To: design team
Subject: folding camera drone, kick-off

A consumer electronics brand wants a foldable GPS camera quadcopter with a three-axis gimbal and a turning laser rangefinder turret. Its buyers are hikers and beginners who film outdoors. We build it under contract, 50,000 a year.

**Flight**
- Take-off mass at most 620 g.
- Hover 0.4 h (24 minutes) on one charge.
- Full thrust at least 1.8 times the weight.
- Fly in 8 m/s wind, dry weather, 0 to 40 °C. Rain is excluded.

**Carrying**
- The brand's shoulder bag has a compartment of 220 x 210 x 90 mm. The folded drone must fit it. The turret may travel in the side pocket.
- Users unfold it by hand. Each arm must take 15 N at its motor, pushed against the open position.

**Camera and turret**
- 4K picture, steady from straight down to 15° above level, and level through 30° of bank.
- The turret sweeps a full circle within 2 s, with no blind sector, and ranges to 15 m. Laser class 1 to IEC 60825-1.

**Use**
- Battery swapped without tools and charged by USB-C. Its housing must be self-extinguishing, UL 94 V-0.
- microSD card (15 x 11 x 1 mm) reachable from outside.
- Green lights ahead, red behind.

**Cost**
- At most 90 dollars ex works, packed. Tooling counts, so don't ask for a mould that can be avoided.

**Maker**
- Our plant moulds and assembles plastic consumer goods. The toolmaker wants sections of 0.8 mm or more, except where an edge tapers out. Assembly is by hand with electric screwdrivers and soldering irons.

## Design

Positions are in mm: x to the left, y aft, z up from the ground.

**1. What the brief asks of the rotors**
I design for 550 g, a weight of 5.4 N. Each rotor then carries 1.35 N in hover. I size it for 2.8 N, so four give 11.2 N, or 2.1 times the weight.

**2. Propeller size against hover time**
The propellers are 208 mm across. Hover takes about 14 W a motor, and 62 W with the electronics. Two 3.8 V, 3,400 mAh cells hold 25.8 Wh, which gives 0.42 h. Propellers of 150 mm would make folding easier, but hover power rises roughly as diameter falls: 14 x 208/150 = 19 W each, about 84 W in all, and 18 minutes. They lose.

The motors are bought 1806 outrunners of 1,700 rpm/V, or 5.6 mN m per ampere. Hover needs an estimated 17 mN m against 25 rated; full thrust needs 37, or 6.6 A. Four draw 26 A, and the electronics about 1 A more. The cells are rated 10C, or 34 A.

**3. Folding 468 mm into a bag**
Motor centres are 260 x 232 mm apart, so the open rotors cover 468 x 440 mm. Fixed arms cannot fit the bag. All four arms fold 115° about vertical hinges, the front pair back and the rear pair forward.

Folded, both pairs lie along the same strip beside the body, so they need two levels. The front arms sit on the deck, undersides at z 42.3. The rear arms hang low, and their rotors end near z 40. The front arms carry legs; the tail stands on two rubber feet.

Low rear rotors sweep over their own hinge blocks. The rear motors therefore lean 2.5° outward, which lifts the inward blade by 97 x sin 2.5° = 4.2 mm and leaves about 8 mm. The price is paid in the bag: pointing straight back, the rear blade tips would reach about z 44 and strike the front arms. They park 27° outward instead. Folding also has an order: rear arms, front arms, then the rear blades swung in.

**4. A hinge that holds without a lock**
A thrown latch can be forgotten, so a sprung cam presses each arm against its stop.
- The spring gives about 38 N: 17.4 N/mm x 2.2 mm.
- On 35° ramps at 3.3 mm radius this holds 38 x 0.70 x 3.3 = 88 N mm at the stop, friction left out. The motor's peak reaction is 37 N mm.
- Seat, cam and spring are strung on a headed 3 mm pin and closed by a clip, so the spring force stays out of the shells.

The arms are PC-ABS channels, 13 x 15 mm with 1.2 mm walls. A 15 N push puts 15 x 108 = 1,620 N mm into the front beam at the end of its stop. The side walls below the bevels alone give about 1,140 mm⁴, so the stress is 1,620 x 6.5/1,140, about 9 MPa. At the light strip's notch, where one wall is lower, the same sum gives about 12 MPa, or 36 if the sharp corners treble it. PC-ABS yields at about 50. The stops work harder: at least 15 x 126/18.5 = 102 N in front and 15 x 110/11.2 = 147 N behind.

**5. Blades that fold and fling themselves out**
Each blade swings on a 3 mm shoulder screw, 8.5 mm from the rotor axis. At 7,600 rpm a 2.8 g blade pulls 0.0028 x 0.048 x 796² = 85 N. A screw held only in the motor's cap would bend, so a hub below and a plate above tie each pair of pivots together. Blades, hubs and plates are PA6-GF30.

**6. Keeping the picture still**
Three hollow-shaft motors carry the camera, with the leads running through their shafts. The pitch motor sits on one side only; a 3.7 g steel sleeve on the other side balances it about the roll axis, so the 3 mN m motors don't have to hold it up. Four silicone balls carry the gimbal. Their natural frequency is estimated at 35 Hz, against 85 turns a second in hover.

Tilt is measured from the body, and the body leans into the wind. At 8 m/s the air presses with 0.6 x 8² = 38 Pa. On about 0.02 m² of front, at a drag coefficient of 1.2, that makes 0.9 N, and I allow as much again for the rotors. The lean is then atan(1.8/5.4) = 18°. With 90° down and 20° up, the camera would miss 15° above level as soon as the drone leans forward by more than 5°, and straight down as soon as it leans back. The pitch axis therefore turns 115° down and 40° up, 25° more than the brief's angles at both ends.

**7. A full circle without a slip ring**
The laser's lead passes through the turret's neck, so the turret must not turn endlessly. A fixed 12° stop against a 10° lug would allow only 360 - 22 = 338°. I let the stop slide 11° each way, which gives back the 22° and makes ±180°. A slip ring would add a bought part that the cost aim can't justify. A 6 mm gearmotor drives a 38-tooth internal ring through a 13-tooth pinion at 240°/s. Two latches release the turret for the bag.

**8. Current at the nose, compass at the tail**
The pack slides in from the tail and plugs in at its nose. Flight current runs from there to the front of the flight board, away from the compass module at y 69. Only charging current and the switch signal go to the pack's tail. The rear arms' leads still pass about 40 mm below the compass, so its error under load has to be tested.

Each arm has its own speed controller, cooled through slots in the cover. Its plus lead starts at an 8 A fuse on the flight board, above the 6.6 A peak and below the 10 A that the lead is estimated to bear. The pack's 30 A fuse alone would let a short circuit in an arm burn the lead. Three leads pass each hinge, and in front a thin antenna cable too; they have slack for folding and are clamped inside the arm. The gimbal's lead carries pack voltage, so it alone has five-way plugs and cannot be swapped with the video lead.

**9. Fewer moulds**
Rear arm, rear cover, leg and hub each serve both sides. The front arms and covers are handed, because their light strips face forward. ABS serves for shells and covers; dearer plastics go only where loads, wear, light or fire safety call for them.

**Making**
- Hull, shells, tray, covers, turret and camera housings: moulded ABS. The hull parts at its deck; the turret head's windows need a slide.
- Arms, legs, gimbal frame: moulded PC-ABS. The yaw arm and the yoke need slides.
- Battery case and lid: moulded ABS V0, welded. The brief lists no welder, so the plant must be asked about one.
- Cams and turret ring: acetal. Hinge seats, pinion, sliding stop: PA6.
- Blades: the parting follows the twist. Behind the round nose, sections stay above 0.8 mm to 90% of the chord, then taper to 0.3 mm.
- Light strips, rear lenses, battery button: moulded PC; for the button a clear grade rated V-0 at 1 mm, its thinnest section.
- Hinge springs: coiled. Balance sleeve, wire clamps, heat sink: cut to length. End caps: stamped. Cell pads: die-cut foam.
- Flight, gimbal, speed controller and light boards: FR4, etched and reflowed.
- Hinge pins: headed, then grooved on a lathe. Blade screws: headed and rolled.
- Bought: motors, gearmotor, camera, laser, video, satellite and flow modules, antennas, cells, the pack's protection and charger modules, arm fuses, connectors, bearing, dampers, feet, hinge clips, pitch pin, standard screws.

**Assembly**
1. Build each arm with motor, controller, lights, cover and, in front, its leg; shut the hinge into it.
2. Build the gimbal from the camera outward, threading the motors' wires before their plugs go on.
3. Pull the dampers into the hull; hang the gimbal and fit its board.
4. Fit the battery tray, then all four arms; lay their leads.
5. Fit the video module, plug in its leads, close the belly.
6. Solder the leads, screw down the flight board, add the satellite module, close the upper shell.
7. Fit propellers by hand of rotation, then turret and battery.

Battery and turret come off by pinching latches. Blades come off with their shoulder screws, which need fresh threadlocker; beginners won't have any, so spare blades must be packed with new, pre-coated screws, which aren't in the model yet. Changing an arm means opening the body and unsoldering.

**Check against the brief**
- Mass: met as drawn, 550 g; wiring and the larger cells still to be weighed.
- Hover 0.4 h: not met with a landing reserve. On paper the charge lasts 0.42 h, but the hover uses 96% of it. To be tested. The cells must grow by a reserve on which the drone lands by itself, and so must the pack and its bay, which they fill in length and height. The reserve has to be worked out at the heavier drone's power, and it eats into the 70 g left below the mass limit and the room left in the bag.
- Thrust: met on paper as drawn, 2.1 times the weight. Heavier cells lower it, at the 620 g limit to 11.2/6.08 = 1.84 times, so it is to be tested with them.
- Wind: to be tested. Flapping at 8 m/s may take about 4 of the rear blades' 8 mm.
- Temperature: to be tested. Nothing is sealed against rain.
- Bag: met, about 193 x 185 x 77 mm with the turret off, in 220 x 210 x 90. The parked rear blades set the width. The larger pack still has to be fitted in.
- 15 N on an arm: beams met; stops and hinge seats to be tested.
- Unfolding by hand: met, the cam gives way at about 140 N mm, or 1.3 N at a rear motor.
- Camera: 4K met by the module. Roll met, ±35°. Tilt met on paper: 115° down and 40° up from the body leave 25° for its lean at both ends, against an estimated 18° in 8 m/s wind; the lean itself is to be tested. The camera swings within 17 mm of an axis that lies 18 mm above the ground. On the ground the yoke touches in the last degree of roll. Steadiness, and whether the front propellers enter the picture when it looks up with the nose down, to be tested. At 33° up from the body their tips lie about 25° beside the camera's axis, so a picture wider than 50° shows them. The module's angle isn't specified; it must be narrower, or the camera must move forward.
- Turret: sweep met, 360° in 1.5 s; class 1 met by the module. It is bought for 20 m; the 15 m asked for has to be tested in full sun.
- Battery: tool-free swap and USB-C met; at 1 A a charge takes over three hours. Case, lid and button are of V-0 grades, but only the button's is fixed for its thickness. The case has a 1 mm floor and about 0.8 mm at its front edge, and many ABS grades reach V-0 only from 1.5 mm. A grade rated that thin must be found, or the walls thickened.
- Card slot: met, 11.4 x 1.3 mm for a card of 11 x 1.
- Lights: colours met. The red ones shine downward from the rear arms, so how well they show from behind is to be tested.
- Cost: not costed; parts, labour, tools and packing must be priced before release. Shared rear mouldings, ABS shells and the missing slip ring serve it.
- Volume: met by moulding, one tool per piece. The most used come four to a drone, 200,000 a year, or 1,670 h at an estimated 30 s each. The hours of hand assembly aren't worked out yet.
- Open risks: only firmware or the pack's switch stops the motors. The pack's switch lies between the rear rotors, so each speed controller cuts its motor by itself when a blade is blocked or the signal stops. That is firmware too, and has to be tested on each of the four.

The model that follows doesn't have the larger cells, pack and bay yet. They hold up its release.

design.py (build123d, millimetres) builds the pieces and their assembly, and ends with product, the parts list, where each made piece names the folder of its shop programs. Its other words: bodies: what moves as one, the first standing still; joins: how the copies of a body hold; joints: a tree, each at 0 in the pose drawn; after: joints that move first; holds_by: the pair that keeps a setting, or hand, or load; lifted: off the floor for this move; stops: copies that meet at the end of a range; couples: gears, screws, belts and cables; followers: pushed along until they touch; springs: their two ends; cables: drawn only; order: each copy with the way it comes from, and how far; show: about six seconds of the product at work; pushed: stays until it is moved on; yearly: how many are made in a year; spec: the ratings, loads, sizes and flows of such a product; drives: what moves each axis; tools: tool points with their payload; balances: it walks, flies, swims or balances. Part 1 of 3:

FILE: design.py
"""Folding GPS camera quadcopter with a three-axis gimbal and a laser turret. The nose points to -y, the left side to +x."""

import functools
import math

from build123d import *


# ---------------------------------------------------------------- sizes
WALL = 1.2
DRAFT = 0.7  # degrees
FIT = 0.1  # between mouldings that lie against each other
GLUE_GAP = 0.12  # a bonded seat over what it takes
TINY, SMALL, LARGE = 1.4, 1.7, 2.0  # thread-forming screws
PILOT = {TINY: 1.15, SMALL: 1.4, LARGE: 1.65}
BOSS = {SMALL: 3.6, LARGE: 4.2}
WELL = {SMALL: 3.7, LARGE: 4.3}
CLEAR = 0.2  # a screw's hole over its shank

# axes
FRONT_MOTOR, REAR_MOTOR = (130, -102), (130, 130)
FRONT_HINGE, REAR_HINGE = (22, -36.5), (32, 80.5)
FOLD = 115
ROTOR_ANGLES = {"front left": 68, "front right": 115, "rear left": 115, "rear right": 64}
YAW_Y, PITCH_Y, CAMERA_Z = -60, -71.5, 18
TURRET_Y, TURRET_Z = -11, 71

# body
BELLY_Z, KEEL_Z, TRAY_Z, DECK_Z, CHIN_Z, VISOR_Z = 3, 6.7, 18, 42, 38, 58
DECK_UNDER = DECK_Z - WALL
FLANK, TAIL_Y, BULKHEAD_Y, CHIN_Y = 23, 100, -42, -73.5
POCKET_Y = (-54.5, 38)
CROWN_Z, CROWN_Y, CROWN_RADII = 73.3, 5, (320, 2800, 115)  # toward the nose, toward the tail, across
# the left half of the shell from nose to tail: plan (x, y, radius), height of the shoulder, edge of the top panel (x, y, radius)
SHELL_ROWS = [((0, -79.5, 120), 57.3, (0, -62.5, 80)), ((22, -77.5, 14), 57.3, (17.5, -60.8, 4)), ((30.5, -71, 16), 57.3, (21, -58.5, 4)),
              ((38.3, -51, 40), 59.2, (26, -44, 60)), ((40.2, -20, 30), 59.6, (33, -18.5, 5)), ((35.5, -1, 30), 60.2, (22.5, 3, 20)),
              ((23.8, 27, 45), 65, (18.6, 22, 30)), ((FLANK, 62, 200), 66, (17.5, 60, 200)), ((FLANK, TAIL_Y, 8), 64.5, (16.3, 93, 7)),
              ((0, TAIL_Y + 2.5, 70), 66, (0, 97, 40))]
SHOULDER = (1.5, 2)  # the narrow bevel: in, up
SEAM = (1, 0.8, 0.2)  # the line round the top panel: in from its edge, wide, deep
POCKET_WALL = [(36.2, -55.6), (13, -41.6), (13, -29), (16.7, -21), (18.8, 20), (18.8, POCKET_Y[1] + 0.3), (22.3, POCKET_Y[1] + 0.3)]
HULL_PLAN = [(FLANK, BULKHEAD_Y, 4), (FLANK, 2, 6), (27.2, 12, 6), (FLANK, 44, 30), (FLANK, TAIL_Y, 8)]
SHELF = [(0, -77.8, 0), (21.3, -75.8, 4), (24, CHIN_Y + 0.3, 0), (24, -60, 0), (36, -53, 0), (38, -24, 12), (29, -4, 10), (26, 12, 0)]
CHEEK = [(CHIN_Y + 0.3, DECK_Z), (CHIN_Y + 0.5, CHIN_Z), (-71, 35), (-71, 27), (-69.5, 19.5), (-65, 16), (-62.5, 14), (-57, 32), (-54, 38.5), (-50, DECK_UNDER), (-50, DECK_Z)]
CHEEK_LEAN = 0.6
FACET, RELIEF = [(20, 41), (16, 15), (40, 13)], 0.2  # the flank's triangle (y, z); how far panels and seams stand out or sink in
PINHOLE, DIMPLE = (10, -35.5, 1.2), (79, 29, 2.4)  # in the top panel: x, y, diameter; in the hinge blocks: y, z, diameter
BLOCK = [(FLANK - 1, 64.5, 0), (39, 71, 4), (41, 79, 6), (40.5, 92.8, 2), (FLANK - 1, 95, 0)]
BLOCK_Z, BLOCK_FALL = (22.4, 37.3), 15  # underside, top at the flank; the top falls outward, under the rear blades' tips
CARD_SLOT = (-35, -20, 9.2)  # y from, y to, top
CARD_SILL, CARD_WIDE = 7.9, 11.4  # a microSD card, 15 x 11 x 1, slides over the sill and between two guides into its socket
TOWERS = [(26, -58, 53), (14, 88, 60)]  # the shell's screws: x, y, top
DRIVER_HOLE = 4.6  # through belly and tray to the shell's rear screws
TRAY_SCREWS = [(17, -28), (22.6, 15)]
BELLY_SCREWS = [(9, -36.5), (22.9, 68.8), (33, 90.9)]
FOOT_AT = (14, 70)
DECK_WINDOW, WINDOW_BAY = (11, -33, -23), (6.2, -38)  # half width, y from, y to; its bay for the video module's leads

# hinges: seat, cam and spring are strung on a headed pin and shut into the arm by a clip, so that the spring's 38 N stay inside it
# cam, keys and both bearings are packed with PTFE grease; the detent lets go at about 0.14 N m
ARM_PLAY = 0.3  # between the arm's rim and its floor; heights are from the rim
PIN_D, PIN_HEAD, PIN_TOP, HINGE_PLAY = 3, (5.4, 0.9), 21.4, 0.1
CLIP = (2.3, 6, 0.6)  # DIN 6799: groove, outside, thickness
COLLAR = (7.4, 1.2)  # it lengthens the arm's upper bearing
SEAT_D, SEAT_TOP, SEAT_FOOT, SEAT_GRIP = 8.3, 2, (10, 8.8, 1.5), 0.02  # the lower bearing; the foot that keys it to the body, and is pressed in by so much a side
BARREL_D, BARREL_RIBS, BARREL_RIB_Z = 10.3, (0, 55, 90, 125, 180, -125, -90, -55), 7.7
RIDGE, RIDGE_TIP, RAMP, RAMP_BORE = 1.2, 8, 30, 5  # the cam's ridge: height, half angle of its tip, angle that each flank climbs through (a slope of 35 degrees), inner diameter
OVERRUN = 10  # at either stop the ridge is still this angle up the ramp, and presses the arm against the stop
CAM_LIFT = RIDGE * (1 - OVERRUN / RAMP)
CAM_D, CAM_HIGH = 8.1, 2.6
KEYS, KEY_WIDE, KEY_R = (60, 120, 240, 300), 1.5, 3.55
SPRING_D, SPRING_WIRE, SPRING_COILS, SPRING_FREE = 6.8, 1, 3, 10

# arms
EYE_R, POD_R, ARM_HIGH, ARM_BEVEL = 8, 12.5, 15.2, 1.4
MOTOR_BASE, MOTOR_SINK, MOTOR_PCD, BELL_D = 22, 2.5, 12, 23
REAR_CANT = 2.5  # degrees: the rear motors lean outward along their arms, which lifts the blades over the hinge blocks
POD_SCREW = 8.8
CLAMP_D, CLAMP_BORE, CLAMP_LONG, CLAMP_RISE = 8, 3.2, 6, 1.6  # the sleeve that presses the wires to the arm's wall; how far they climb to it
REAR_LIGHT, REAR_WINDOW = 78, (14, -4.1, -1.1)  # along the arm; long, from, to across it
STRIP = (35, 89, 4)  # from, to, high
COVER_RIB = (3.8, 4.9)  # from, to, across the arm
CONTROLLER = (36, 9.4, 1)  # long, wide, thick
LIGHT_BOARD, LIGHT_HOLE, LIGHT_Z = (18, 9, 0.8), 2.2, 4.6
LEG_TOP, LEG_TIP, LEG_TAB = (5, 14.2, 6.8), (6, 11.4, 5.2), 10.5  # in, out, half width; the tab's height
LEG_KNEE = (LEG_TOP[0] + 0.4, 13.4, 6.4)  # half way down
LEG_RIB = (8.8, 5.5, 6.7, 7)  # half length, from, to across the pod, high
ARM_PANEL, PANEL_POINT, ARM_SEAM = 3.6, 7.5, 0.5  # half width and point of the sunk panel on each arm; width of the seam round it
ARM_VENT = (1.1, 2.7)  # from, to across the cover
CAM_Z = SEAT_TOP + 2 * RIDGE - CAM_LIFT
CLIP_Z = ARM_HIGH + COLLAR[1]
SOCKET_Z = CLIP_Z + CLIP[2] + 0.2
SPRING_FITTED = ARM_HIGH - WALL - CAM_Z - CAM_HIGH


def reach(hinge, motor):
    """Length and heading of an arm."""
    dx, dy = motor[0] - hinge[0], motor[1] - hinge[1]
    return math.hypot(dx, dy), math.degrees(math.atan2(dy, dx))


(FRONT_LENGTH, FRONT_HEADING), (REAR_LENGTH, REAR_HEADING) = reach(FRONT_HINGE, FRONT_MOTOR), reach(REAR_HINGE, REAR_MOTOR)
# rows along the beam: place, half width, underside, top
ARMS = {
    "front": dict(hinge=FRONT_HINGE, z=DECK_Z + ARM_PLAY, length=FRONT_LENGTH, heading=FRONT_HEADING, fold=FOLD, foot=0, pod=13.7, cant=0, screws=(24, 100), board=(62, 8.2),
                  seam=112, panel=(36.5, 96.5), vents=((37, 45), (48.5, 53.5), (70.5, 75.5), (78.5, 87)),
                  rows=[(0, 6.5, 0, ARM_HIGH - 0.1), (34, 6.5, 0, ARM_HIGH - 0.1), (35.5, 6.4, 0, 14.6), (97, 6.4, 0, 14.6), (110, 6.5, 0, ARM_HIGH),
                        (FRONT_LENGTH - 6, 6.5, 0, ARM_HIGH)]),
    "rear": dict(hinge=REAR_HINGE, z=KEEL_Z + ARM_PLAY, length=REAR_LENGTH, heading=REAR_HEADING, fold=-FOLD, foot=5.5, pod=12.5, cant=REAR_CANT, screws=(17, 91.5),
                 board=(48, 10), seam=19.5, panel=(24, 87.5), vents=((24, 31), (36, 43), (45, 52), (54, 61)),
                 rows=[(0, 6.5, 0, ARM_HIGH - 0.1), (13, 6.5, 0, ARM_HIGH - 0.1), (21, 6.5, 0, 16.4), (22.5, 6.4, 0.4, 16.3), (68, 6.4, 5.5, 19.8), (88, 6.5, 5.5, 21.8),
                       (REAR_LENGTH - 6, 6.5, 5.5, 21.8)]),
}

# rotor, from the lower edge of the motor's can
CAN_TOP, CAP_TOP, HUB_TOP, PLATE_Z, ROTOR_TOP = 10, 12.3, 15.1, 18.3, 20
SHAFT_D, PIVOT, HUB_SCREW, HUB_D = 2, 8.5, 6.3, 19.5
PLATE = (26.5, 9.4)
SHOULDER_D, PIVOT_HEAD, PIVOT_SINK, PIVOT_THREAD = 3, (4.4, 1), 0.8, 3.2
PIVOT_RELIEF = 0.6  # between shoulder and thread
ROOT_D, ROOT_HIGH, ROOT_PLAY = 8.4, 3, 0.2
# blade, from its pivot: place, leading edge, trailing edge, angle, thickness, lift
BLADE_ROWS = [(2.6, 2.6, -2.6, 0, 2.5, 0), (7, 3.6, -4, 9, 2.4, 0), (12, 5.5, -7.5, 18, 2.1, 0.2), (17, 7, -13.5, 20, 1.9, 0.4), (22, 7.9, -15.3, 19.5, 1.8, 0.5),
              (30, 8.5, -14.1, 18, 1.7, 0.7), (42, 8.6, -11.9, 16, 1.6, 1), (56, 8.1, -9.5, 13.5, 1.4, 1.5), (70, 7, -7.4, 11.5, 1.3, 2), (82, 5.4, -5.9, 10, 1.2, 2.5),
              (89, 3.9, -5, 9.5, 1.1, 2.8), (93.5, 1.8, -4.3, 9, 1.1, 3), (95.5, -0.6, -3.2, 9, 1.1, 3.1)]
BLADE_EDGE = 0.3  # the trailing edge, and the land at the parting on the round nose
# share of the chord, share of the thickness; the tail is kept full until it tapers, so that the mould fills
AEROFOIL = [(0, 0), (0.04, 0.54), (0.13, 0.86), (0.3, 1), (0.62, 0.93), (0.8, 0.81), (0.9, 0.65), (0.96, 0.38), (1, 0)]

# gimbal
GIMBAL_D, GIMBAL_LONG, GIMBAL_HOLES, GIMBAL_BORE, BRACKET = 14, 8.5, 4.2, 3.4, 1.4
CAMERA = (10, 9, 8.5)  # half width, half depth, half height
CAMERA_SCREWS = [(5.8, 5.3), (5.8, -5.3)]
BEZEL, LENS_D = (7.5, 7, 15.2), 9  # half width, half height, front
YOKE_END, YOKE_Y, END_CAP_D, CAP_THICK = 21.6, -58, 13.5, 0.5
WEIGHT = (GIMBAL_D, 1.5, 8)  # the steel sleeve that balances the pitch motor about the roll axis: diameter, wall, long
YAW_LEAD = -5.3  # the yaw motor's lead rises this far from its axis
MOUNT_Z, MOUNT_PLAN = 47, (19.5, -73.5, -47.5)
DAMPERS, DAMPER_NECK, DAMPER_D, DAMPER_WALL = [(15, -69), (15, -52)], 3.6, 8, 0.5
GIMBAL_BOARD, GIMBAL_BOARD_Z, GIMBAL_BOARD_HOLE = (38, 22, 1), 52, 15.5

# turret, from its seat
TURRET_PLAN = (15, -19, 19)  # half width, front, rear
TURRET_HIGH, TURRET_LEAN, NECK_D, NECK_TOP, HEAD_TOP = 8, 20, 19, 14, 28.5
HEAD_PLAN, HEAD_BULGE = (10.6, -10, 13), (12.8, 1.5, 21.5)  # radius, centre, top
WINDOWS = [(3.6, 8.6), (-5.6, 4.2)]  # x, diameter
WINDOW_Z = 21.3
LATCH_Y, LATCH_PLAY = (-6, 4), 0.15
MODULE, RING_TEETH, PINION_TEETH, GEAR_Z = 0.4, 38, 13, (5.4, 9.2)
PINION_Y = MODULE * (RING_TEETH - PINION_TEETH) / 2
TURRET_SCREWS, HEAD_SCREW = [(7.5, 12.5), (-7.5, 12.5), (0, -13.4)], (3.8, 3.9)
PINION_Z, PINION_WIDE = 5.9, 3
PLUG, PLUG_Y, FLOOR_SEAT = (7.6, 3.2), 13, 2.7
GEARMOTOR, GEARMOTOR_Z, LEAD_Y = (6, 16), 4.1, -0.6
# a lug under the ring pushes a sliding stop to the end of its track, half a turn either way; the turret finds its zero there
STOP_AT, STOP_HALF, LUG_HALF = -48, 6, 5  # degrees
STOP_R, STOP_Z, LUG_R, LUG_Z = (10.35, 11.7), (WALL, 5.2), (10.4, 11.3), (4.2, 6)
STOP_TRAVEL = STOP_HALF + LUG_HALF

# battery and boards
PACK_HALF, PACK_Y, PACK_Z, PACK_WAIST = 19.8, (-19, TAIL_Y + 5), (TRAY_Z + FIT, 39.3), (14.5, 83)
CELL, CELL_Y = (34, 90, 8.6), -9
BARB, BARB_PLAY, LATCH_THICK = (0.8, 93.3), 0.4, 1.3  # stands out, catch face; how far the pack slides on past its catches
LATCH_HIGH, LATCH_TRAVEL, GRIP_RIBS = 14, 2.9, ((100, 0.7), (102.4, 1), (104.8, 1.5))  # the finger's travel to the stop; y and height of each rib
LEAD_IN = (1.6, 0.7)  # on the pack's nose and the bay's mouth: long, high
GUARD_BOARD, SOCKET_LONG = (22, 1), 7.5  # the protection module: wide, thick
CONTACT, CONTACT_Z = (14, 6), 33.3  # wide, high; underside
PACK_BOARD_Z, BUTTON, CELL_PAD = 33, (5.9, 2.4, 2.9), (8, 80, 4.5)
FLIGHT_BOARD, FLIGHT_AT, FLIGHT_HOLES = (28, 60, 1.2), (0, 22, 47), (11, 15)
FUSE, FUSE_AT = (6.1, 2.7, 2.7), [(7.6, -18.3), (7.6, -26)]  # on the flight board, beside the front and the rear arms' plus leads
GPS_BOARD, GPS_AT, GPS_HOLES = (26, 26, 1), (0, 69, 57), 10.6
VIDEO_BOARD, VIDEO_AT, VIDEO_HOLES = (40, 54, 1.2), (0, -7, 9.4), [(17.5, -9), (17.5, 24)]
SINK, SINK_Y, SHIELD = (26, 24, 3.4), 2, 1.4
FLOW_AT, FLOW_HOLE = (0, 42, 8), 7

CUT = Mode.SUBTRACT


# ---------------------------------------------------------------- outlines and drafted features
def rise(angle=DRAFT):
    return math.tan(math.radians(angle))


def sides(points):
    """Points on the left, and their mirror images."""
    return [(s * p[0], *p[1:]) for p in points for s in (1, -1)]


def mirrored(half):
    return [(-p[0], *p[1:]) for p in reversed(half)]


def both(half):
    """A symmetric outline from its left half, front to rear."""
    return half + mirrored([p for p in half if p[0]])


def rect(x0, x1, y0, y1, r=0):
    (x0, x1), (y0, y1) = sorted((x0, x1)), sorted((y0, y1))
    return [(x0, y0, r), (x1, y0, r), (x1, y1, r), (x0, y1, r)]


def inward(points, by):
    """The corners (x, y, radius) of an outline, moved inward."""
    flat = [Vector(*p[:2]) for p in points]
    hand = math.copysign(1, sum(a.cross(b).Z for a, b in zip(flat, flat[1:] + flat[:1])))
    out = []
    for k, p in enumerate(flat):
        a, b = (p - flat[k - 1]).normalized(), (flat[(k + 1) % len(flat)] - p).normalized()
        q = p + Vector(-a.Y - b.Y, a.X + b.X) * (hand * by / (1 + a.dot(b)))
        r = points[k][2] if len(points[k]) > 2 else 0
        out.append((q.X, q.Y, r and max(r - by * math.copysign(1, hand * a.cross(b).Z), 0.2)))
    return out


def ring(points, heights):
    """A closed wire through corners (x, y, radius), each at its own height."""
    at, edges, ends = [Vector(*p[:2], z) for p, z in zip(points, heights)], [], []
    for k, p in enumerate(at):
        a, b, r = (at[k - 1] - p).normalized(), (at[(k + 1) % len(at)] - p).normalized(), points[k][2]
        half = math.radians(a.get_angle(b)) / 2
        ends.append((p + a * (r / math.tan(half)), p + (a + b).normalized() * (r / math.sin(half) - r), p + b * (r / math.tan(half))) if r else (p, p, p))
    for k, (start, middle, end) in enumerate(ends):
        if points[k][2]:
            edges.append(Edge.make_three_point_arc(start, middle, end))
        if (ends[(k + 1) % len(at)][0] - end).length > 1e-4:
            edges.append(Edge.make_line(end, ends[(k + 1) % len(at)][0]))
    return Wire(edges)


def outline(points, z=0, inset=0, on=Plane.XY):
    return on * Face(ring(inward(points, inset), [z] * len(points)))


def strip(line, wide):
    """The outline of a rib that lies to the left of an open line."""
    ways = [(Vector(*b) - Vector(*a)).normalized() for a, b in zip(line, line[1:])]
    ways = list(zip(ways[:1] + ways, ways + ways[-1:]))
    return list(line) + [tuple(Vector(*p) + Vector(-a.Y - b.Y, a.X + b.X) * (wide / (1 + a.dot(b))))[:2] for p, (a, b) in zip(line, ways)][::-1]


def turned(points, angle, about=(0, 0)):
    c, s = math.cos(math.radians(angle)), math.sin(math.radians(angle))
    return [(about[0] + p[0] * c - p[1] * s, about[1] + p[0] * s + p[1] * c, *p[2:]) for p in points]


def sector(radii, a0, a1, z0, z1, mode=Mode.ADD):
    """Part of a ring about z, between two angles."""
    revolve(outline(rect(*radii, z0, z1), on=Plane.XZ).rotate(Axis.Z, a0), Axis.Z, a1 - a0, mode=mode)


def twin(points):
    """An outline on the left and its mirror image."""
    return [points, mirrored(points)]


def pad(points, z0, z1, inset=0, draft=DRAFT, mode=Mode.ADD, on=Plane.XY):
    """An outline, or a list of them, drawn at z0 and extruded to z1, narrowing by the draft."""
    shapes = points if isinstance(points[0], list) else [points]
    if not draft:
        return extrude([outline(p, z0, inset, on) for p in shapes], z1 - z0, dir=on.z_dir, mode=mode)
    ends = ((z0, inset), (z1, inset + abs(z1 - z0) * rise(draft)))
    return add([Solid.make_loft([outline(p, *end, on).outer_wire() for end in ends], ruled=True) for p in shapes], mode=mode)


def pocket(points, z0, z1, inset=0, draft=DRAFT, on=Plane.XY):
    return pad(points, z0, z1, inset, draft, CUT, on)


def posts(places, d, z0, z1, draft=DRAFT, mode=Mode.ADD, on=Plane.XY):
    """Round bosses of diameter d at z0, narrowing toward z1."""
    high, small = abs(z1 - z0), d / 2 - abs(z1 - z0) * rise(draft)
    planes = [Plane(on.from_local_coords((*p[:2], z0)), on.x_dir, on.z_dir * (z1 - z0)) for p in places]
    add([Solid.make_cone(d / 2, small, high, p) if draft else Solid.make_cylinder(d / 2, high, p) for p in planes], mode=mode)


def bores(places, d, z0, z1, draft=0, on=Plane.XY):
    posts(places, d, z0, z1, draft, CUT, on)


def mouths(places, d, z, way, lead=0.3, on=Plane.XY):
    """Lead-in chamfers of holes that run from z along way (1 or -1)."""
    posts(places, d + 2 * lead, z, z + way * (lead + 0.1), 45, CUT, on)


def pilots(places, screw, z, way, deep, on=Plane.XY):
    bores(places, PILOT[screw], z, z + way * deep, 0.55, on)
    mouths(places, PILOT[screw], z, way, 0.25, on)


def wells(places, screw, z0, z1):
    """Hollow towers from the outer face z0 to z1, in which screw heads sink."""
    way = math.copysign(1, z1 - z0)
    posts(places, WELL[screw] + 2, z1, z0, -DRAFT)
    bores(places, WELL[screw], z1 - way * WALL, z0 - way, -DRAFT)
    bores(places, screw + CLEAR, z0, z1)


SIDE = Plane.YZ  # outlines in (y, z), extruded along x
AHEAD = Plane.XZ  # outlines in (x, z), extruded along -y


def across(points, x0=-60, x1=60, mode=Mode.ADD):
    return pad(points, x0, x1, draft=0, mode=mode, on=SIDE)


def notch(a0, a1, z0, z1, lean=3):
    """A window's outline, open at z0 and narrowing toward z1."""
    by = abs(z1 - z0) * rise(lean)
    return [(a0, z0), (a1, z0), (a1 - by, z1), (a0 + by, z1)]


def lead_in(y, along, z, into, longer=1):
    """A chamfer across the edge at (y, z); the piece lies along and into from it (1 or -1)."""
    long, high = along * LEAD_IN[0] * longer, into * LEAD_IN[1]
    across([(y - long / 4, z + high * 1.25), (y + long * 1.25, z - high / 4), (y - long / 4, z - high / 4)], mode=CUT)


# ---------------------------------------------------------------- body
PLAN, PANEL = both([r[0] for r in SHELL_ROWS]), both([r[2] for r in SHELL_ROWS])
SHOULDER_Z = [r[1] for r in SHELL_ROWS + SHELL_ROWS[-2:0:-1]]
HULL = both(HULL_PLAN)
PLUG_PLAN = rect(-PLUG[0] / 2, PLUG[0] / 2, PLUG_Y - PLUG[1] / 2, PLUG_Y + PLUG[1] / 2)
KEEL_INSET = (DECK_Z - KEEL_Z) * rise(0.55)
RIM = [(-120, CHIN_Z), (CHIN_Y - 0.2, CHIN_Z), (CHIN_Y, DECK_Z), (POCKET_Y[0], DECK_Z), (POCKET_Y[0] + 0.8, VISOR_Z), (POCKET_Y[1] - 0.8, VISOR_Z), (POCKET_Y[1], DECK_Z),
       (140, DECK_Z), (140, 0), (-120, 0)]
TURRET_BASE = [(-TURRET_PLAN[0], TURRET_PLAN[1], TURRET_PLAN[0] - 0.5), (TURRET_PLAN[0], TURRET_PLAN[1], TURRET_PLAN[0] - 0.5), (TURRET_PLAN[0], TURRET_PLAN[2], 5),
               (-TURRET_PLAN[0], TURRET_PLAN[2], 5)]


def top_z(x, y):
    return CROWN_Z - (y - CROWN_Y) ** 2 / (2 * CROWN_RADII[y > CROWN_Y]) - x * x / (2 * CROWN_RADII[2])


@functools.cache
def dome(drop=0):
    """All that lies under the crowned top panel."""
    sections = []
    for y in range(-90, 111, 20):
        a, b, c = [(x, y, top_z(x, y) - drop) for x in (-50, 0, 50)]
        sections.append(Wire([Edge.make_three_point_arc(a, b, c), *Wire.make_polygon([c, (50, y, 20), (-50, y, 20), a], close=False).edges()]))
    return Solid.make_loft(sections)


@functools.cache
def shell_body(wall=0):
    """The shell's skin as a solid, or the room that lies a wall inside it: side, shoulder, bevel band and top panel."""
    foot, count = CHIN_Z - 2 - wall, len(PLAN)
    lean = [(z - DECK_Z) * rise() for z in SHOULDER_Z]
    low = [inward(PLAN, wall + lean[k])[k] for k in range(count)]
    high = [inward(PLAN, 0.8 * wall + lean[k] + SHOULDER[0])[k] for k in range(count)]
    high_z = [z + SHOULDER[1] - 0.8 * wall for z in SHOULDER_Z]
    edge = inward(PANEL, wall / 2)
    past = [(x + (x - p[0]) / 6, y + (y - p[1]) / 6, r * 0.7) for (x, y, r), p in zip(edge, high)]
    past_z = [(top_z(x, y) - wall) * 7 / 6 - z / 6 for (x, y, _), z in zip(edge, high_z)]
    rings = [ring(inward(PLAN, wall + (foot - DECK_Z) * rise()), [foot] * count), ring(low, [z - 0.4 * wall for z in SHOULDER_Z]), ring(high, high_z), ring(past, past_z),
             ring(past, [85] * count)]
    return (Solid.make_loft(rings, ruled=True) & dome(wall)).solid()


def pin_sockets(arm, cored_to):
    """The holes that take the tops of two hinge pins."""
    places, mouth = sides([arm["hinge"]]), arm["z"] + SOCKET_Z
    bores(places, PIN_D + 0.05, mouth, arm["z"] + PIN_TOP + 0.2)
    bores(places, PIN_D - 0.4, mouth, cored_to, DRAFT)
    mouths(places, PIN_D + 0.05, mouth, 1, 0.4)


def make_upper_shell():
    seat = turned(TURRET_BASE, 0, (0, TURRET_Y))
    with BuildPart() as seam:
        pad(PANEL, 55, 80, SEAM[0], 0)
        pocket(PANEL, 55, 80, SEAM[0] + SEAM[1], 0)
        add(dome(SEAM[2]), mode=CUT)
    with BuildPart() as inside:
        pad(twin(strip(POCKET_WALL, 1)), DECK_Z + FIT, 75, draft=-0.55)
        across(notch(-47, -29, DECK_Z, 51), -19.5, 19.5, CUT)  # the front arms' wires
        posts(sides([FRONT_HINGE]), 6, ARMS["front"]["z"] + SOCKET_Z, 75, -DRAFT)
        for x, y, top in TOWERS:
            posts(sides([(x, y)]), BOSS[LARGE], top, 75, -DRAFT)
        pad(seat, TURRET_Z - WALL, 75, -WALL - 0.2, -DRAFT)
        pin_sockets(ARMS["front"], top_z(*FRONT_HINGE) - 2 * WALL)
        for x, y, top in TOWERS:
            pilots(sides([(x, y)]), LARGE, top, 1, 6)
        add(shell_body(WALL / 2), mode=Mode.INTERSECT)
    with BuildPart() as shell:
        add(shell_body())
        add(shell_body(WALL), mode=CUT)
        across(RIM, mode=CUT)
        add(seam.part, mode=CUT)
        add(inside.part)
        bores([PINHOLE], PINHOLE[2], 60, 75)
        pad(seat, TURRET_Z, 76, -0.2, -3, CUT)
        bores([(0, TURRET_Y + PINION_Y)], GEARMOTOR[0] + 3, 68, 72)
        pocket(turned(rect(-1.2, 1.2, LEAD_Y - 1.2, PINION_Y), 0, (0, TURRET_Y)), 68, 72, draft=0)
        socket_window = inward(PLUG_PLAN, -1 - GLUE_GAP / 2)
        latch_slots = twin(rect(TURRET_PLAN[0] - 2.3, TURRET_PLAN[0] + 0.05, LATCH_Y[0] - 0.2, LATCH_Y[1] + 0.2))
        pocket([turned(p, 0, (0, TURRET_Y)) for p in (socket_window, *latch_slots)], TURRET_Z - 2, TURRET_Z + 0.01, draft=0)
    return shell.part


def seat_heading(arm):
    """The seat's lobes lie midway between the open and the folded arm."""
    return arm["heading"] + arm["fold"] / 2


FOOT_PLAN = rect(-SEAT_FOOT[0] / 2, SEAT_FOOT[0] / 2, -SEAT_FOOT[1] / 2, SEAT_FOOT[1] / 2, 1.5)


def foot_plans(arm):
    return twin(turned(FOOT_PLAN, seat_heading(arm), arm["hinge"]))


def seat_pockets(arm):
    """They take the feet of two hinge seats."""
    floor = arm["z"] - ARM_PLAY
    pocket(foot_plans(arm), floor, floor - SEAT_FOOT[2], SEAT_GRIP, 0)
    pocket(foot_plans(arm), floor, floor - 0.35, -0.3, 45)


BLOCK_PANEL = [(25.5, 68.5, 1), (37, 73.2, 3), (38.8, 79.4, 5), (38.4, 90.8, 1.5), (25.5, 92.3, 1)]
BLOCK_INSIDE = [(FLANK + 0.1, 66.7, 0), (38.1, 72, 3), (39.8, 79.1, 4.8), (39.3, 91.3, 1), (FLANK + 0.1, 93.3, 0)]
BLOCK_ROOM = [(FLANK - 0.6, BLOCK[0][1] + 0.1), (60, 60), (60, 100), (FLANK - 0.6, BLOCK[-1][1])]
BLOCK_GUSSET = [(FLANK - 1, BLOCK_Z[1] - 1.1), (FLANK + 1.2, BLOCK_Z[1] - 1.1), (FLANK, DECK_Z), (FLANK - 1, DECK_Z)]


def block_top(x):
    return BLOCK_Z[1] - (abs(x) - FLANK) * rise(BLOCK_FALL)


def block_ring(points, inset, drop):
    """An outline, moved inward, that lies by drop under the block's top."""
    points = inward(points, inset)
    return ring(points, [block_top(p[0]) - drop for p in points])


def block_bodies(points, inset, drop, z0=BLOCK_Z[0]):
    """Left and right, an outline drawn with draft from z0 to the block's top, less drop."""
    return [Solid.make_loft([outline(p, z0, inset).outer_wire(), block_ring(p, inset + 0.2, drop)], ruled=True) for p in twin(points)]


def hinge_blocks():
    """The outside of the rear hinge blocks."""
    for block, panel in zip(twin(BLOCK), twin(BLOCK_PANEL)):
        add(Solid.make_loft([outline(block, BLOCK_Z[0]).outer_wire(), block_ring(block, 0.2, 1), block_ring(block, 1, 0)], ruled=True))
        add(Solid.make_loft([block_ring(panel, 0, 0.1), block_ring(panel, 0.25, -0.3)], ruled=True))
    pad(twin(BLOCK_GUSSET), -BLOCK[-1][1] + 3.2, -BLOCK[0][1] - 2.2, draft=0, on=AHEAD)


def flank_facets():
    """A raised triangle on each flank."""
    with BuildPart() as facets:
        pad(HULL, DECK_Z, KEEL_Z, -RELIEF, 0.55)
        across(FACET, mode=Mode.INTERSECT)
    return facets.part


def make_hull():
    rear = ARMS["rear"]
    with BuildPart() as cheeks:
        pad(PLAN, DECK_Z, 12, draft=math.degrees(math.atan(CHEEK_LEAN / 30)))
        pocket(PLAN, 11, DECK_UNDER, CHEEK_LEAN + 1, 0.55)
        across(CHEEK, mode=Mode.INTERSECT)
    stop = turned([(7, 6.55), (11.2, 6.55), (11.2, 7.9)], rear["heading"], rear["hinge"])
    with BuildPart() as in_blocks:
        posts(sides(BELLY_SCREWS[1:]), BOSS[LARGE], KEEL_Z, DECK_Z, -0.55)
        posts(sides([REAR_HINGE]), 6, rear["z"] + SOCKET_Z, DECK_Z, -DRAFT)
        pad(twin([(33, 92.4), *stop[:2], (38.3, 92)]), BLOCK_Z[0], DECK_Z, draft=-0.55)
        pad(twin([(x, block_top(x) - WALL / 2) for x in (15, 45)] + [(45, 50), (15, 50)]), -TAIL_Y, -60, draft=0, mode=CUT, on=AHEAD)
    with BuildPart() as hull:
        pad(HULL, DECK_Z, KEEL_Z, draft=0.55)
        pad([both(SHELF), both([(15, TAIL_Y - 3, 0), (15, TAIL_Y + 0.8, 0), SHELL_ROWS[-1][0]])], DECK_Z, DECK_UNDER, draft=0)
        add(flank_facets())
        hinge_blocks()
        for s in (1, -1):
            bores([DIMPLE], DIMPLE[2], s * (BLOCK[2][0] - 2 * RELIEF), s * (BLOCK[2][0] + 1), on=SIDE)
        add(block_bodies(BLOCK_INSIDE, 0, WALL + 0.05), mode=CUT)
        # the block's rear wall runs down to the belly, which is screwed to it, and stops the open arm
        pad(twin([(FLANK - 1, 93.45), (33, 92.2), *stop, (FLANK - 1, 94.9)]), BLOCK_Z[0], KEEL_Z + FIT, draft=0.55)
        pad(twin([(FLANK - 1, 64.6), (25.5, 65.9), (25.5, 67.3), (FLANK - 1, 66.2)]), BLOCK_Z[0], KEEL_Z + FIT, draft=0.55)
        pad(twin(turned(rect(9, 18.5, -8.85, -6.55), FRONT_HEADING, FRONT_HINGE)), DECK_Z, DECK_Z + 2.6, draft=0)  # the front arms' stops, backed by the shell
        pocket(HULL, KEEL_Z, DECK_UNDER, KEEL_INSET + 1, 0.55)
        pad(notch(-PACK_HALF - 1.4, PACK_HALF + 1.4, KEEL_Z - 1, DECK_UNDER, 1.5), -TAIL_Y - 1, -BARB[1] - 1.85, draft=0, mode=CUT, on=AHEAD)
        across(notch(*CARD_SLOT[:2], KEEL_Z - 1, CARD_SLOT[2]), FLANK - 3, FLANK + 1, CUT)
        across(notch(REAR_HINGE[1] - 8, REAR_HINGE[1] + 6, KEEL_Z - 1, 15), -FLANK - 0.5, FLANK + 0.5, CUT)  # the rear arms' wires
        add(cheeks.part)
        # under the deck
        catch = rect(PACK_HALF + 0.1, FLANK - 0.9, BARB[1] + 0.05, BARB[1] + 1.95)
        webs = [rect(x, far, y - 0.7, y + 0.7) for (x, y), far in zip(TRAY_SCREWS, (FLANK - 0.8, 25.8))]
        pad([p for rib in (catch, *webs) for p in twin(rib)], DECK_UNDER, TRAY_Z + FIT, draft=0.55)
        pad(twin(rect(BELLY_SCREWS[0][0] - 0.8, BELLY_SCREWS[0][0] + 0.8, BULKHEAD_Y + 0.7, BELLY_SCREWS[0][1])), DECK_UNDER, KEEL_Z + 0.5, draft=0.55)
        posts(sides(TRAY_SCREWS), BOSS[LARGE], TRAY_Z, DECK_UNDER, -0.55)
        posts(sides(BELLY_SCREWS[:1]), BOSS[LARGE], KEEL_Z, DECK_UNDER, -0.55)
        add(in_blocks.part)
        x, y = BELLY_SCREWS[1]
        pad(twin(rect(x - 2.2, FLANK - 0.8, y - 2.2, y + 2.2, 0.4)), KEEL_Z, DECK_UNDER, draft=-0.55)
        pin_sockets(rear, block_top(REAR_HINGE[0]) - WALL - 0.4)
        pad(foot_plans(ARMS["front"]), DECK_UNDER, DECK_Z - SEAT_FOOT[2] - 1, -WALL)
        pad(twin(rect(DECK_WINDOW[0] + 0.3, DECK_WINDOW[0] + 1.7, TRAY_WALL_Y[0] - 4, TRAY_WALL_Y[0] + FIT)), DECK_UNDER, DECK_UNDER - 4)  # they back the top of the plug's wall
        lead_in(SHELL_ROWS[-1][0][1], -1, DECK_UNDER, 1, 1.5)
        pilots(sides(TRAY_SCREWS), LARGE, TRAY_Z, 1, 6)
        pilots(sides(BELLY_SCREWS), LARGE, KEEL_Z, 1, 8)
        bores(sides(TRAY_SCREWS), 2.4, DECK_Z, TRAY_Z + 7.5, 0.55)
        bores(sides(BELLY_SCREWS[:1]), 2.6, DECK_Z, KEEL_Z + 9.5, 0.55)
        # on the deck
        seat_pockets(ARMS["front"])
        for x, y, top in TOWERS:
            wells(sides([(x, y)]), LARGE, DECK_UNDER, top)
        board_posts = [(x, FLIGHT_AT[1] + y) for x, y in sides([FLIGHT_HOLES, (FLIGHT_HOLES[0], -FLIGHT_HOLES[1])])]
        gps_posts = [(x, GPS_AT[1] + x) for x in (GPS_HOLES, -GPS_HOLES)]
        for places, top in ((board_posts, FLIGHT_AT[2]), (gps_posts, GPS_AT[2])):
            posts(places, BOSS[SMALL], top, DECK_Z, -DRAFT)
            pilots(places, SMALL, top, -1, 5)
        lip = FLANK - WALL - FIT
        pad([*twin(rect(lip - 1, lip, 64, 82)), rect(-5, 5, TAIL_Y - 0.5, TAIL_Y + 0.5)], DECK_Z, DECK_Z + 1.5, draft=0)  # lips that locate the shell
        pocket(rect(-DECK_WINDOW[0], DECK_WINDOW[0], *DECK_WINDOW[1:], 2), DECK_UNDER, DECK_Z, draft=0)
        pocket(rect(-WINDOW_BAY[0], WINDOW_BAY[0], WINDOW_BAY[1], DECK_WINDOW[2], 1), DECK_UNDER, DECK_Z, draft=0)
        bores([(0, YAW_Y)], GIMBAL_D + 5, DECK_UNDER, DECK_Z)
        bores(sides(DAMPERS), DAMPER_NECK, DECK_UNDER, DECK_Z)
    return hull.part


EAR_THICK, CARD_Y = 2.6, sum(CARD_SLOT[:2]) / 2
BELLY_EAR = [(17, 64, 0), (37.5, 70.5, 5), (41, 79, 6), (40.5, 94.2, 3), (17, 95.6, 0)]
VENTS = [(x, y) for x in range(-12, 13, 4) for y in (-20, -4, 12)] + [(x, 84) for x in range(-8, 9, 4)]


def make_belly_cover():
    with BuildPart() as belly:
        pad(HULL, KEEL_Z, BELLY_Z, KEEL_INSET, 42)
        pad(twin(BELLY_EAR), KEEL_Z, KEEL_Z - EAR_THICK, draft=8)
        pocket(HULL, KEEL_Z, BELLY_Z + WALL, KEEL_INSET + 1.6, 42)
        seat_pockets(ARMS["rear"])
        socket, wall = VIDEO_BOARD[0] / 2 + FIT, FLANK - KEEL_INSET
        pad(rect(socket, wall - 1.2, CARD_SLOT[0] + 0.2, CARD_SLOT[1] - 0.2), KEEL_Z - 1.2, KEEL_Z, draft=0)
        pad(rect(socket, wall, CARD_SLOT[0] + 0.2, CARD_SLOT[1] - 0.2), KEEL_Z, CARD_SILL, draft=0)  # the card's sill
        pad([[(x, CARD_Y + s * (CARD_WIDE / 2 + out)) for x, out in ((socket, 0), (wall - 0.6, 0.5), (wall - 0.6, 1.5), (socket, 1.5))] for s in (1, -1)], CARD_SILL,
            CARD_SLOT[2] - FIT, draft=0)
        posts(sides(BELLY_SCREWS[:1]), WELL[LARGE] + 2, KEEL_Z, BELLY_Z + 0.6, 0)
        posts(sides(BELLY_SCREWS[1:2]), WELL[LARGE] + 2.4, KEEL_Z, KEEL_Z - EAR_THICK, 0)
        pad([rect(-FLANK + 3, FLANK - 3, y, y + 1) for y in (75.5, 91.5)], KEEL_Z - FIT, BELLY_Z + WALL - 0.1, draft=0)  # ribs that tie the ears
        bores(sides(BELLY_SCREWS), WELL[LARGE], KEEL_Z - WALL, BELLY_Z - 1)
        bores(sides(BELLY_SCREWS), LARGE + CLEAR, KEEL_Z - WALL, KEEL_Z)
        flow_posts = sides([(FLOW_HOLE, FLOW_AT[1])])
        posts(flow_posts, BOSS[SMALL], FLOW_AT[2], BELLY_Z + 0.5, -DRAFT)
        pilots(flow_posts, TINY, FLOW_AT[2], -1, 4)
        bores(sides(TOWERS[1:]), DRIVER_HOLE, BELLY_Z, BELLY_Z + WALL)
        bores([FLOW_AT], 6, BELLY_Z + WALL, BELLY_Z, -25)
        pocket([rect(x - 0.9, x + 0.9, y - 6, y + 6, 0.8) for x, y in VENTS], BELLY_Z, BELLY_Z + WALL, draft=0)
    return belly.part


TRAY_PLAN = [(20.9, -31, 1), (20.9, 9, 0), (24.8, 11.5, 1), (24.6, 18.5, 1), (20.9, 21, 0), (20.9, BARB[1] + 1.7, 0), (19.7, BARB[1] + 2.1, 0), (19.7, TAIL_Y - 2.5, 1),
             (17, TAIL_Y - 0.3, 2)]
TRAY_WALL_Y = (PACK_Y[0] - BARB_PLAY - 3.15, PACK_Y[0] - BARB_PLAY - 1.65)


def make_battery_tray():
    video_posts = [(x, VIDEO_AT[1] + y) for x, y in sides(VIDEO_HOLES)]
    video_top = VIDEO_AT[2] + VIDEO_BOARD[2]
    with BuildPart() as tray:
        pad(both(TRAY_PLAN), TRAY_Z, TRAY_Z - WALL, draft=0)
        pocket(rect(-13, 13, -32, TRAY_WALL_Y[0] - 0.5), TRAY_Z - 2, TRAY_Z, draft=0)  # the wires rise here
        pad(rect(-18, 18, *TRAY_WALL_Y), TRAY_Z, DECK_UNDER - FIT, draft=0.55)
        # two buttresses stiffen the plug's wall; their rear edges are the pack's stop
        for s in (1, -1):
            stop, top = PACK_Y[0] - BARB_PLAY, DECK_UNDER - 1
            add(Solid.make_loft([outline(rect(s * 13.2, s * 14.6, front, stop), z, (z - TRAY_Z) * rise(0.55)).outer_wire()
                                 for front, z in ((TRAY_PLAN[0][1] + 0.5, TRAY_Z), (TRAY_WALL_Y[0] - 1.5, top))], ruled=True))
        lead_in(TRAY_PLAN[-1][1], -1, TRAY_Z, -1)
        pad(rect(-CONTACT[0] / 2 - 0.05, CONTACT[0] / 2 + 0.05, CONTACT_Z, DECK_Z), -TRAY_WALL_Y[1] - 1, -TRAY_WALL_Y[0] + 1, draft=0, mode=CUT, on=AHEAD)
        pad([p for span in ((-16, 8), (22, 64), (73, 82)) for p in twin(rect(PACK_HALF - 0.1, 20.85, *span))], TRAY_Z, TRAY_Z + 2.5)  # rails
        pad(strip([(-19.2, TAIL_Y - 2.8), (-16.6, TAIL_Y - 0.5), (16.6, TAIL_Y - 0.5), (19.2, TAIL_Y - 2.8)], -1.3), TRAY_Z - WALL, KEEL_Z + FIT, draft=0.55)  # closes the tail
        pocket(twin(rect(PACK_HALF - 0.3, FLANK, BELLY_SCREWS[1][1] - 2.9, BELLY_SCREWS[1][1] + 2.9)), TRAY_Z - WALL, TRAY_Z + 3, draft=0)  # round the hull's boss
        posts(video_posts, BOSS[SMALL], video_top, TRAY_Z - WALL, -DRAFT)
        pilots(video_posts, SMALL, video_top, 1, 5)
        bores(sides(TRAY_SCREWS), LARGE + CLEAR, TRAY_Z - WALL, TRAY_Z)
        pocket([p for y in (26, 46, 66) for p in twin(rect(3, 15, y, y + 16, 2))], TRAY_Z - WALL, TRAY_Z, draft=0)
        bores(sides(TOWERS[1:]), DRIVER_HOLE, TRAY_Z - WALL, TRAY_Z)
    return tray.part


# ---------------------------------------------------------------- arms: the hinge is the origin, the motor lies on +x
MOTOR_HOLES = [turned([(MOTOR_PCD / 2, 0)], 45 + 90 * k)[0] for k in range(4)]
POD_SCREWS = [(0, POD_SCREW), (0, -POD_SCREW)]


def row_at(arm, x):
    rows = arm["rows"]
    a, b = next((a, b) for a, b in zip(rows, rows[1:]) if x <= b[0] or b is rows[-1])
    return [u + (v - u) * (x - a[0]) / (b[0] - a[0]) for u, v in zip(a, b)]


def underside(arm, x):
    return row_at(arm, x)[2]


def under_arm(arm, lift=0):
    """In side view, all that lies under the arm's rim."""
    return [(-40, lift), *[(r[0], r[2] + lift) for r in arm["rows"] if r[2] or arm is ARMS["rear"]], (180, arm["foot"] + lift), (180, -30), (-40, -30)]


def beam_section(row, wall=0):
    x, half, z0, z1 = row
    top, bevel, past = z1 - wall - RELIEF * (wall == WALL), ARM_BEVEL - 0.6 * wall, 1 if wall else 0  # the roof is a whole wall thick under the sunk panel
    upper = half - wall - (top - bevel - z0) * rise()
    return outline(both([(half - wall + past * rise(), z0 - past), (upper, top - bevel), (upper - bevel, top)]), x, on=SIDE)


def pod_plane(arm, drop=0):
    """Square to the motor's axis, by drop under the pod's rim."""
    return Plane(Location((arm["length"], 0, arm["pod"]), (0, arm["cant"], 0))).offset(-drop)


def arm_body(arm, wall=0):
    """Eye, beam and motor pod as one solid; with a wall, the room inside them."""
    pod, past = [(arm["length"], 0)], 1 if wall else 0
    top, draft = pod_plane(arm, MOTOR_SINK + wall if wall else 0), 1 if wall else DRAFT
    with BuildPart() as bell_room:
        posts(pod, BELL_D + 1.4 + 2 * (wall - rise()), top.origin.Z - 1, 30, -DRAFT)
        split(bisect_by=top, keep=Keep.TOP)
    with BuildPart() as drum:
        posts(pod, 2 * (POD_R - wall), arm["foot"] - past, top.origin.Z + 1, draft)
        split(bisect_by=top, keep=Keep.BOTTOM)
    with BuildPart() as body:
        loft([beam_section(row, wall) for row in arm["rows"]], ruled=True)
        add(bell_room.part, mode=CUT)
        posts([(0, 0)], 2 * (EYE_R - wall), -past, ARM_HIGH - wall, draft)
        add(drum.part)
    return body.part


def arm_marks(arm):
    """The pointed panel that is sunk in the arm's top, and the seam round the beam."""
    (x0, x1), seam = arm["panel"], arm["seam"]
    with BuildPart() as marks:
        pad([(x0, -ARM_PANEL), (x1 - PANEL_POINT, -ARM_PANEL), (x1, 0), (x1 - PANEL_POINT, ARM_PANEL), (x0, ARM_PANEL)], 10, 30, draft=0)
        pad(rect(seam - ARM_SEAM / 2, seam + ARM_SEAM / 2, -EYE_R, EYE_R), underside(arm, seam) - 0.5, 30, draft=-0.55)
        loft([beam_section(row, RELIEF) for row in arm["rows"]], ruled=True, mode=CUT)
    return marks.part


def arm_windows(arm, mode=CUT):
    """Notches in the arm's rim: for the wires at the eye, and for the light strip."""
    pad(notch(-5.6, 5.6, -1, 7.5), -EYE_R - 2, -3.5, draft=0, mode=mode, on=SIDE)
    if arm is ARMS["front"]:
        pad(notch(STRIP[0] - 0.2, STRIP[1] + 0.2, -1, STRIP[2], 0), 4, 8, draft=0, mode=mode, on=AHEAD)


def screw_seat(arm, x):
    return underside(arm, x) + 3


def key_plans(play=0):
    """The ribs in the arm's barrel, or with play the cam's notches."""
    return [turned(rect(KEY_R - play, BARREL_D / 2 - 0.4, -KEY_WIDE / 2 - play, KEY_WIDE / 2 + play), angle) for angle in KEYS]

def build_arm(arm):
    length, (middle, board_z) = arm["length"], arm["board"]
    pod, seat = [(length, 0)], arm["pod"] - MOTOR_SINK
    shaft = (pod_plane(arm, MOTOR_SINK + WALL / 2).origin.X, 0)  # where the motor's axis passes through its seat
    ends = (middle - CONTROLLER[0] / 2, middle + CONTROLLER[0] / 2)
    with BuildPart() as inside:
        posts([(0, 0)], BARREL_D, 0, ARM_HIGH, -DRAFT)
        # over the wires, ribs tie the barrel to the eye
        pad([turned(rect(SEAT_D / 2, EYE_R + 4, -WALL / 2, WALL / 2), angle) for angle in BARREL_RIBS], BARREL_RIB_Z, ARM_HIGH, draft=-DRAFT)
        for x in arm["screws"]:
            posts([(x, 0)], BOSS[SMALL], screw_seat(arm, x), 25, -DRAFT)
            pilots([(x, 0)], SMALL, screw_seat(arm, x), 1, 7)
        if arm is ARMS["front"]:
            leg_screws = turned(POD_SCREWS, 0, pod[0])
            posts(leg_screws, BOSS[SMALL], 3, seat, -DRAFT)
            pad([turned(rect(-1.5, 1.5, y, y * 1.4), 0, pod[0]) for _, y in POD_SCREWS], 3, seat, draft=-DRAFT)
            pilots(leg_screws, SMALL, 3, 1, 5.5)
        else:  # ribs on which the cover's disc lies
            pad([turned(rect(9.3, POD_R, -0.6, 0.6), angle, pod[0]) for angle in (-90, 0, 90)], arm["foot"] + WALL, seat, draft=-DRAFT)
        # the speed controller lies against four ribs and between four stops
        ribs = [rect(x - 0.6, x + 0.6, s * (CONTROLLER[1] / 2 - 0.6), s * 5.7) for x in (ends[0] + 1.5, ends[1] - 1.5) for s in (1, -1)]
        stops = [rect(x, x + way, s * (CONTROLLER[1] / 2 - 0.8), s * 5.7) for x, way in ((ends[0] - FIT, -1), (ends[1] + FIT, 1)) for s in (1, -1)]
        pad(ribs, board_z + CONTROLLER[2], 25, draft=-0.55)
        pad(stops, board_z - 1, 25, draft=-0.55)
        add(arm_body(arm, WALL / 2), mode=Mode.INTERSECT)
    with BuildPart() as piece:
        add(arm_body(arm))
        add(arm_body(arm, WALL), mode=CUT)
        arm_windows(arm)
        add(inside.part)
        add(arm_marks(arm), mode=CUT)
        bores([(0, 0)], MOTOR_BASE + 0.2, -MOTOR_SINK, 0.1, -1 - arm["cant"], pod_plane(arm))
        bores(turned(MOTOR_HOLES, 0, shaft), 2 + CLEAR, seat - 2, seat + 1)
        bores([shaft], 5, seat - 2, seat + 1)
        pocket(rect(length - 10.4, length - 7.4, -2.4, 2.4, 0.8), seat - 2, seat + 1, draft=0)  # the motor's wires
        # the hinge
        bores([(0, 0)], SEAT_D + HINGE_PLAY, 0, ARM_HIGH - WALL, 0.6)
        pad(key_plans(), CAM_Z + 0.2, ARM_HIGH - WALL, draft=-0.55)
        pad(key_plans(), CAM_Z + 0.2, CAM_Z - 0.2, draft=35)
        posts([(0, 0)], COLLAR[0], ARM_HIGH, CLIP_Z, 3)
        bores([(0, 0)], PIN_D + HINGE_PLAY, ARM_HIGH - 2, CLIP_Z)
        mouths([(0, 0)], PIN_D + HINGE_PLAY, ARM_HIGH - WALL, 1, 0.2)
    return piece.part


@functools.cache
def make_front_left_arm():
    return build_arm(ARMS["front"])


def make_front_right_arm():
    with BuildPart() as piece:
        add(make_front_left_arm())
        mirror(about=Plane.XZ, mode=Mode.REPLACE)
    return piece.part


def make_rear_arm():
    return build_arm(ARMS["rear"])


def light_seat(x, z):
    """The boss of a light board, and two ribs that it lies on."""
    posts([(x, LIGHT_HOLE)], BOSS[SMALL], z + LIGHT_Z, z + WALL / 2, -DRAFT)
    pilots([(x, LIGHT_HOLE)], TINY, z + LIGHT_Z, -1, LIGHT_Z - 0.9)
    pad([rect(x + s * 6, x + s * 7, LIGHT_HOLE - 1.2, LIGHT_HOLE + 1.2) for s in (1, -1)], z + LIGHT_Z, z + WALL / 2, draft=-DRAFT)


def build_cover(arm):
    middle, board_z = arm["board"]
    start, end = EYE_R + 1, arm["length"] - POD_R + (WALL - 0.4 if arm is ARMS["front"] else 4)
    rows = [(start, arm["rows"][0][1]), *[r[:2] for r in arm["rows"][1:-1]], (end, arm["rows"][-1][1])]
    with BuildPart() as cover:
        loft([outline(rect(-half + WALL + FIT, half - WALL - FIT, underside(arm, x), underside(arm, x) + WALL), x, on=SIDE) for x, half in rows], ruled=True)
        for x in arm["screws"]:
            posts([(x, 0)], WELL[SMALL] + 2, screw_seat(arm, x), underside(arm, x) + WALL / 2, 0)
            bores([(x, 0)], WELL[SMALL], screw_seat(arm, x) - WALL, -1)
            bores([(x, 0)], SMALL + CLEAR, 0, 12)
        for x in (middle - CONTROLLER[0] / 2 + 3, middle + CONTROLLER[0] / 2 - 3):  # they hold the speed controller up
            pad(rect(x - 0.5, x + 0.5, 1, 4.2), board_z - 0.05, underside(arm, x) + WALL / 2, draft=-DRAFT)
        # the rotor's wash cools the speed controller through these slots
        lanes = [ARM_VENT] if arm is ARMS["front"] else [ARM_VENT, [-y for y in ARM_VENT]]
        pocket([rect(*span, *lane, 0.7) for span in arm["vents"] for lane in lanes], -1, board_z - 2, draft=0)
        if arm is ARMS["front"]:
            pocket(rect(STRIP[0] - FIT, STRIP[1] + FIT, -7, 0), -1, WALL + 0.01, draft=0)
            light_seat(middle, 0)
            pad(rect(arm["screws"][0] + CLAMP_D / 2, arm["screws"][1], *COVER_RIB), LIGHT_Z - 0.2, WALL / 2, draft=-DRAFT)  # it stiffens the span beside the light strip
        else:
            (long, y0, y1), foot = REAR_WINDOW, arm["foot"]
            posts([(arm["length"], 0)], 2 * (POD_R - WALL - FIT), foot, foot + WALL, 0)  # it closes the motor's pod
            pocket(rect(REAR_LIGHT - long / 2, REAR_LIGHT + long / 2, y0, y1), foot - 1, foot + WALL + 0.01, draft=0)
            light_seat(REAR_LIGHT, foot)
    return cover.part


@functools.cache
def make_front_left_cover():
    return build_cover(ARMS["front"])


def make_front_right_cover():
    with BuildPart() as piece:
        add(make_front_left_cover())
        mirror(about=Plane.XZ, mode=Mode.REPLACE)
    return piece.part


def make_rear_cover():
    return build_cover(ARMS["rear"])


def make_light_strip():
    half = (STRIP[1] - STRIP[0]) / 2
    with BuildPart() as lens:
        pad([(-FIT, 0), (-FIT, WALL), (-5.1, WALL), (-5.1, STRIP[2] - 0.05), (-6.3, STRIP[2] - 0.05), (-6.3, 0.5), (-5.8, 0)], -half, half, draft=0, on=SIDE)
        pad(twin(rect(half - 1.5, half + 2.2, -4.9, -1.2)), WALL, 2 * WALL, draft=0)  # tabs that lie on the cover
    return lens.part


def pod_cap():
    """The disc that closes a front motor's pod from below."""
    posts([(0, 0)], 2 * (POD_R - WALL - FIT), 0, WALL, 0)
    posts(POD_SCREWS, WELL[SMALL] + 1.9, 0, 3, 0)
    posts([(0, 0)], 2 * (POD_R - WALL - FIT), 0, 3, 0, Mode.INTERSECT)
    # two ribs carry the leg's side walls past the screws; their inner ends bear under the motor's seat
    half, y0, y1, high = LEG_RIB
    seat = ARMS["front"]["pod"] - MOTOR_SINK - WALL
    for s in (1, -1):
        pad(rect(-half, half, s * y0, s * y1), WALL, high, draft=0.55)
        pad(rect(-half, 2.4 - half, s * y0, s * y1), high, seat, (high - WALL) * rise(0.55), 0.55)
    bores(POD_SCREWS, WELL[SMALL] - 0.3, 0, 3 - WALL)
    bores(POD_SCREWS, SMALL + CLEAR, 0, 3)


LEG_LENGTH = ARMS["front"]["z"]


def make_leg():
    with BuildPart() as tab:
        pad(rect(10, LEG_TOP[1], -LEG_TOP[2], LEG_TOP[2], 1.8), 0, LEG_TAB - 1.2)
        pad(rect(10, LEG_TOP[1], -LEG_TOP[2], LEG_TOP[2], 1.8), LEG_TAB - 1.2, LEG_TAB, (LEG_TAB - 1.2) * rise(), 25)
        bores([(0, 0)], 2 * POD_R + FIT, 0, LEG_TAB, -DRAFT)
    with BuildPart() as leg:
        pod_cap()
        loft([outline(rect(LEG_TOP[0], LEG_TOP[1], -LEG_TOP[2], LEG_TOP[2], 1.8)), outline(rect(*LEG_KNEE[:2], -LEG_KNEE[2], LEG_KNEE[2], 1.8), -LEG_LENGTH / 2),
              outline(rect(*LEG_TIP[:2], -LEG_TIP[2], LEG_TIP[2], 1.8), 1.2 - LEG_LENGTH), outline(rect(*LEG_TIP[:2], -LEG_TIP[2], LEG_TIP[2], 1.8), -LEG_LENGTH, 0.9)],
             ruled=True)
        add(tab.part)
        add(leg_room(), mode=CUT)
    return leg.part


def leg_room(wall=WALL):
    """The hollow that takes the antenna."""
    return Solid.make_loft([outline(rect(x0, x1, -half, half, 1.8), z, wall).outer_wire() for x0, x1, half, z in
                            ((LEG_TOP[0] - 0.05, 12.55, 6.2, 2), (LEG_KNEE[0], 12.1, 5.9, -LEG_LENGTH / 2), (*LEG_TIP, wall + 0.5 - LEG_LENGTH))], ruled=True)


def make_rear_lens():
    long, y0, y1 = REAR_WINDOW
    with BuildPart() as lens:
        pad(rect(-long / 2, long / 2, y0, y1), 0, WALL, GLUE_GAP / 2, 0)
        pad(twin(rect(long / 2 - 1.5, long / 2 + 2, y0 + 0.3, y1 - 0.3)), WALL, 2 * WALL, draft=0)  # tabs that lie on the cover
    return lens.part


def make_cable_clamp():
    with BuildPart() as sleeve:
        posts([(0, 0)], CLAMP_D, 0, CLAMP_LONG, 0)
        bores([(0, 0)], CLAMP_BORE, 0, CLAMP_LONG)
    return sleeve.part


def lobes(low, high, z0, z1):
    """Two opposite lobes about x that reach low degrees to each side at z0, and high at z1; their ends are helical ramps."""
    def fan(half, z):
        return Wire.make_polygon([(*turned([(r, 0)], angle)[0], z) for r, angle in ((1, -half), (6, -half), (6, 0), (6, half), (1, half))])

    with BuildPart() as pair:
        with PolarLocations(0, 2):
            add(Solid.make_loft([fan(low, z0), fan(high, z1)], ruled=True))
        posts([(0, 0)], CAM_D, z0, z1, 0, Mode.INTERSECT)
        bores([(0, 0)], RAMP_BORE, z0, z1)
    return pair.part


FOOT_Z = -ARM_PLAY - SEAT_FOOT[2]
PIN_HEAD_Z = FOOT_Z + PIN_HEAD[1] + FIT
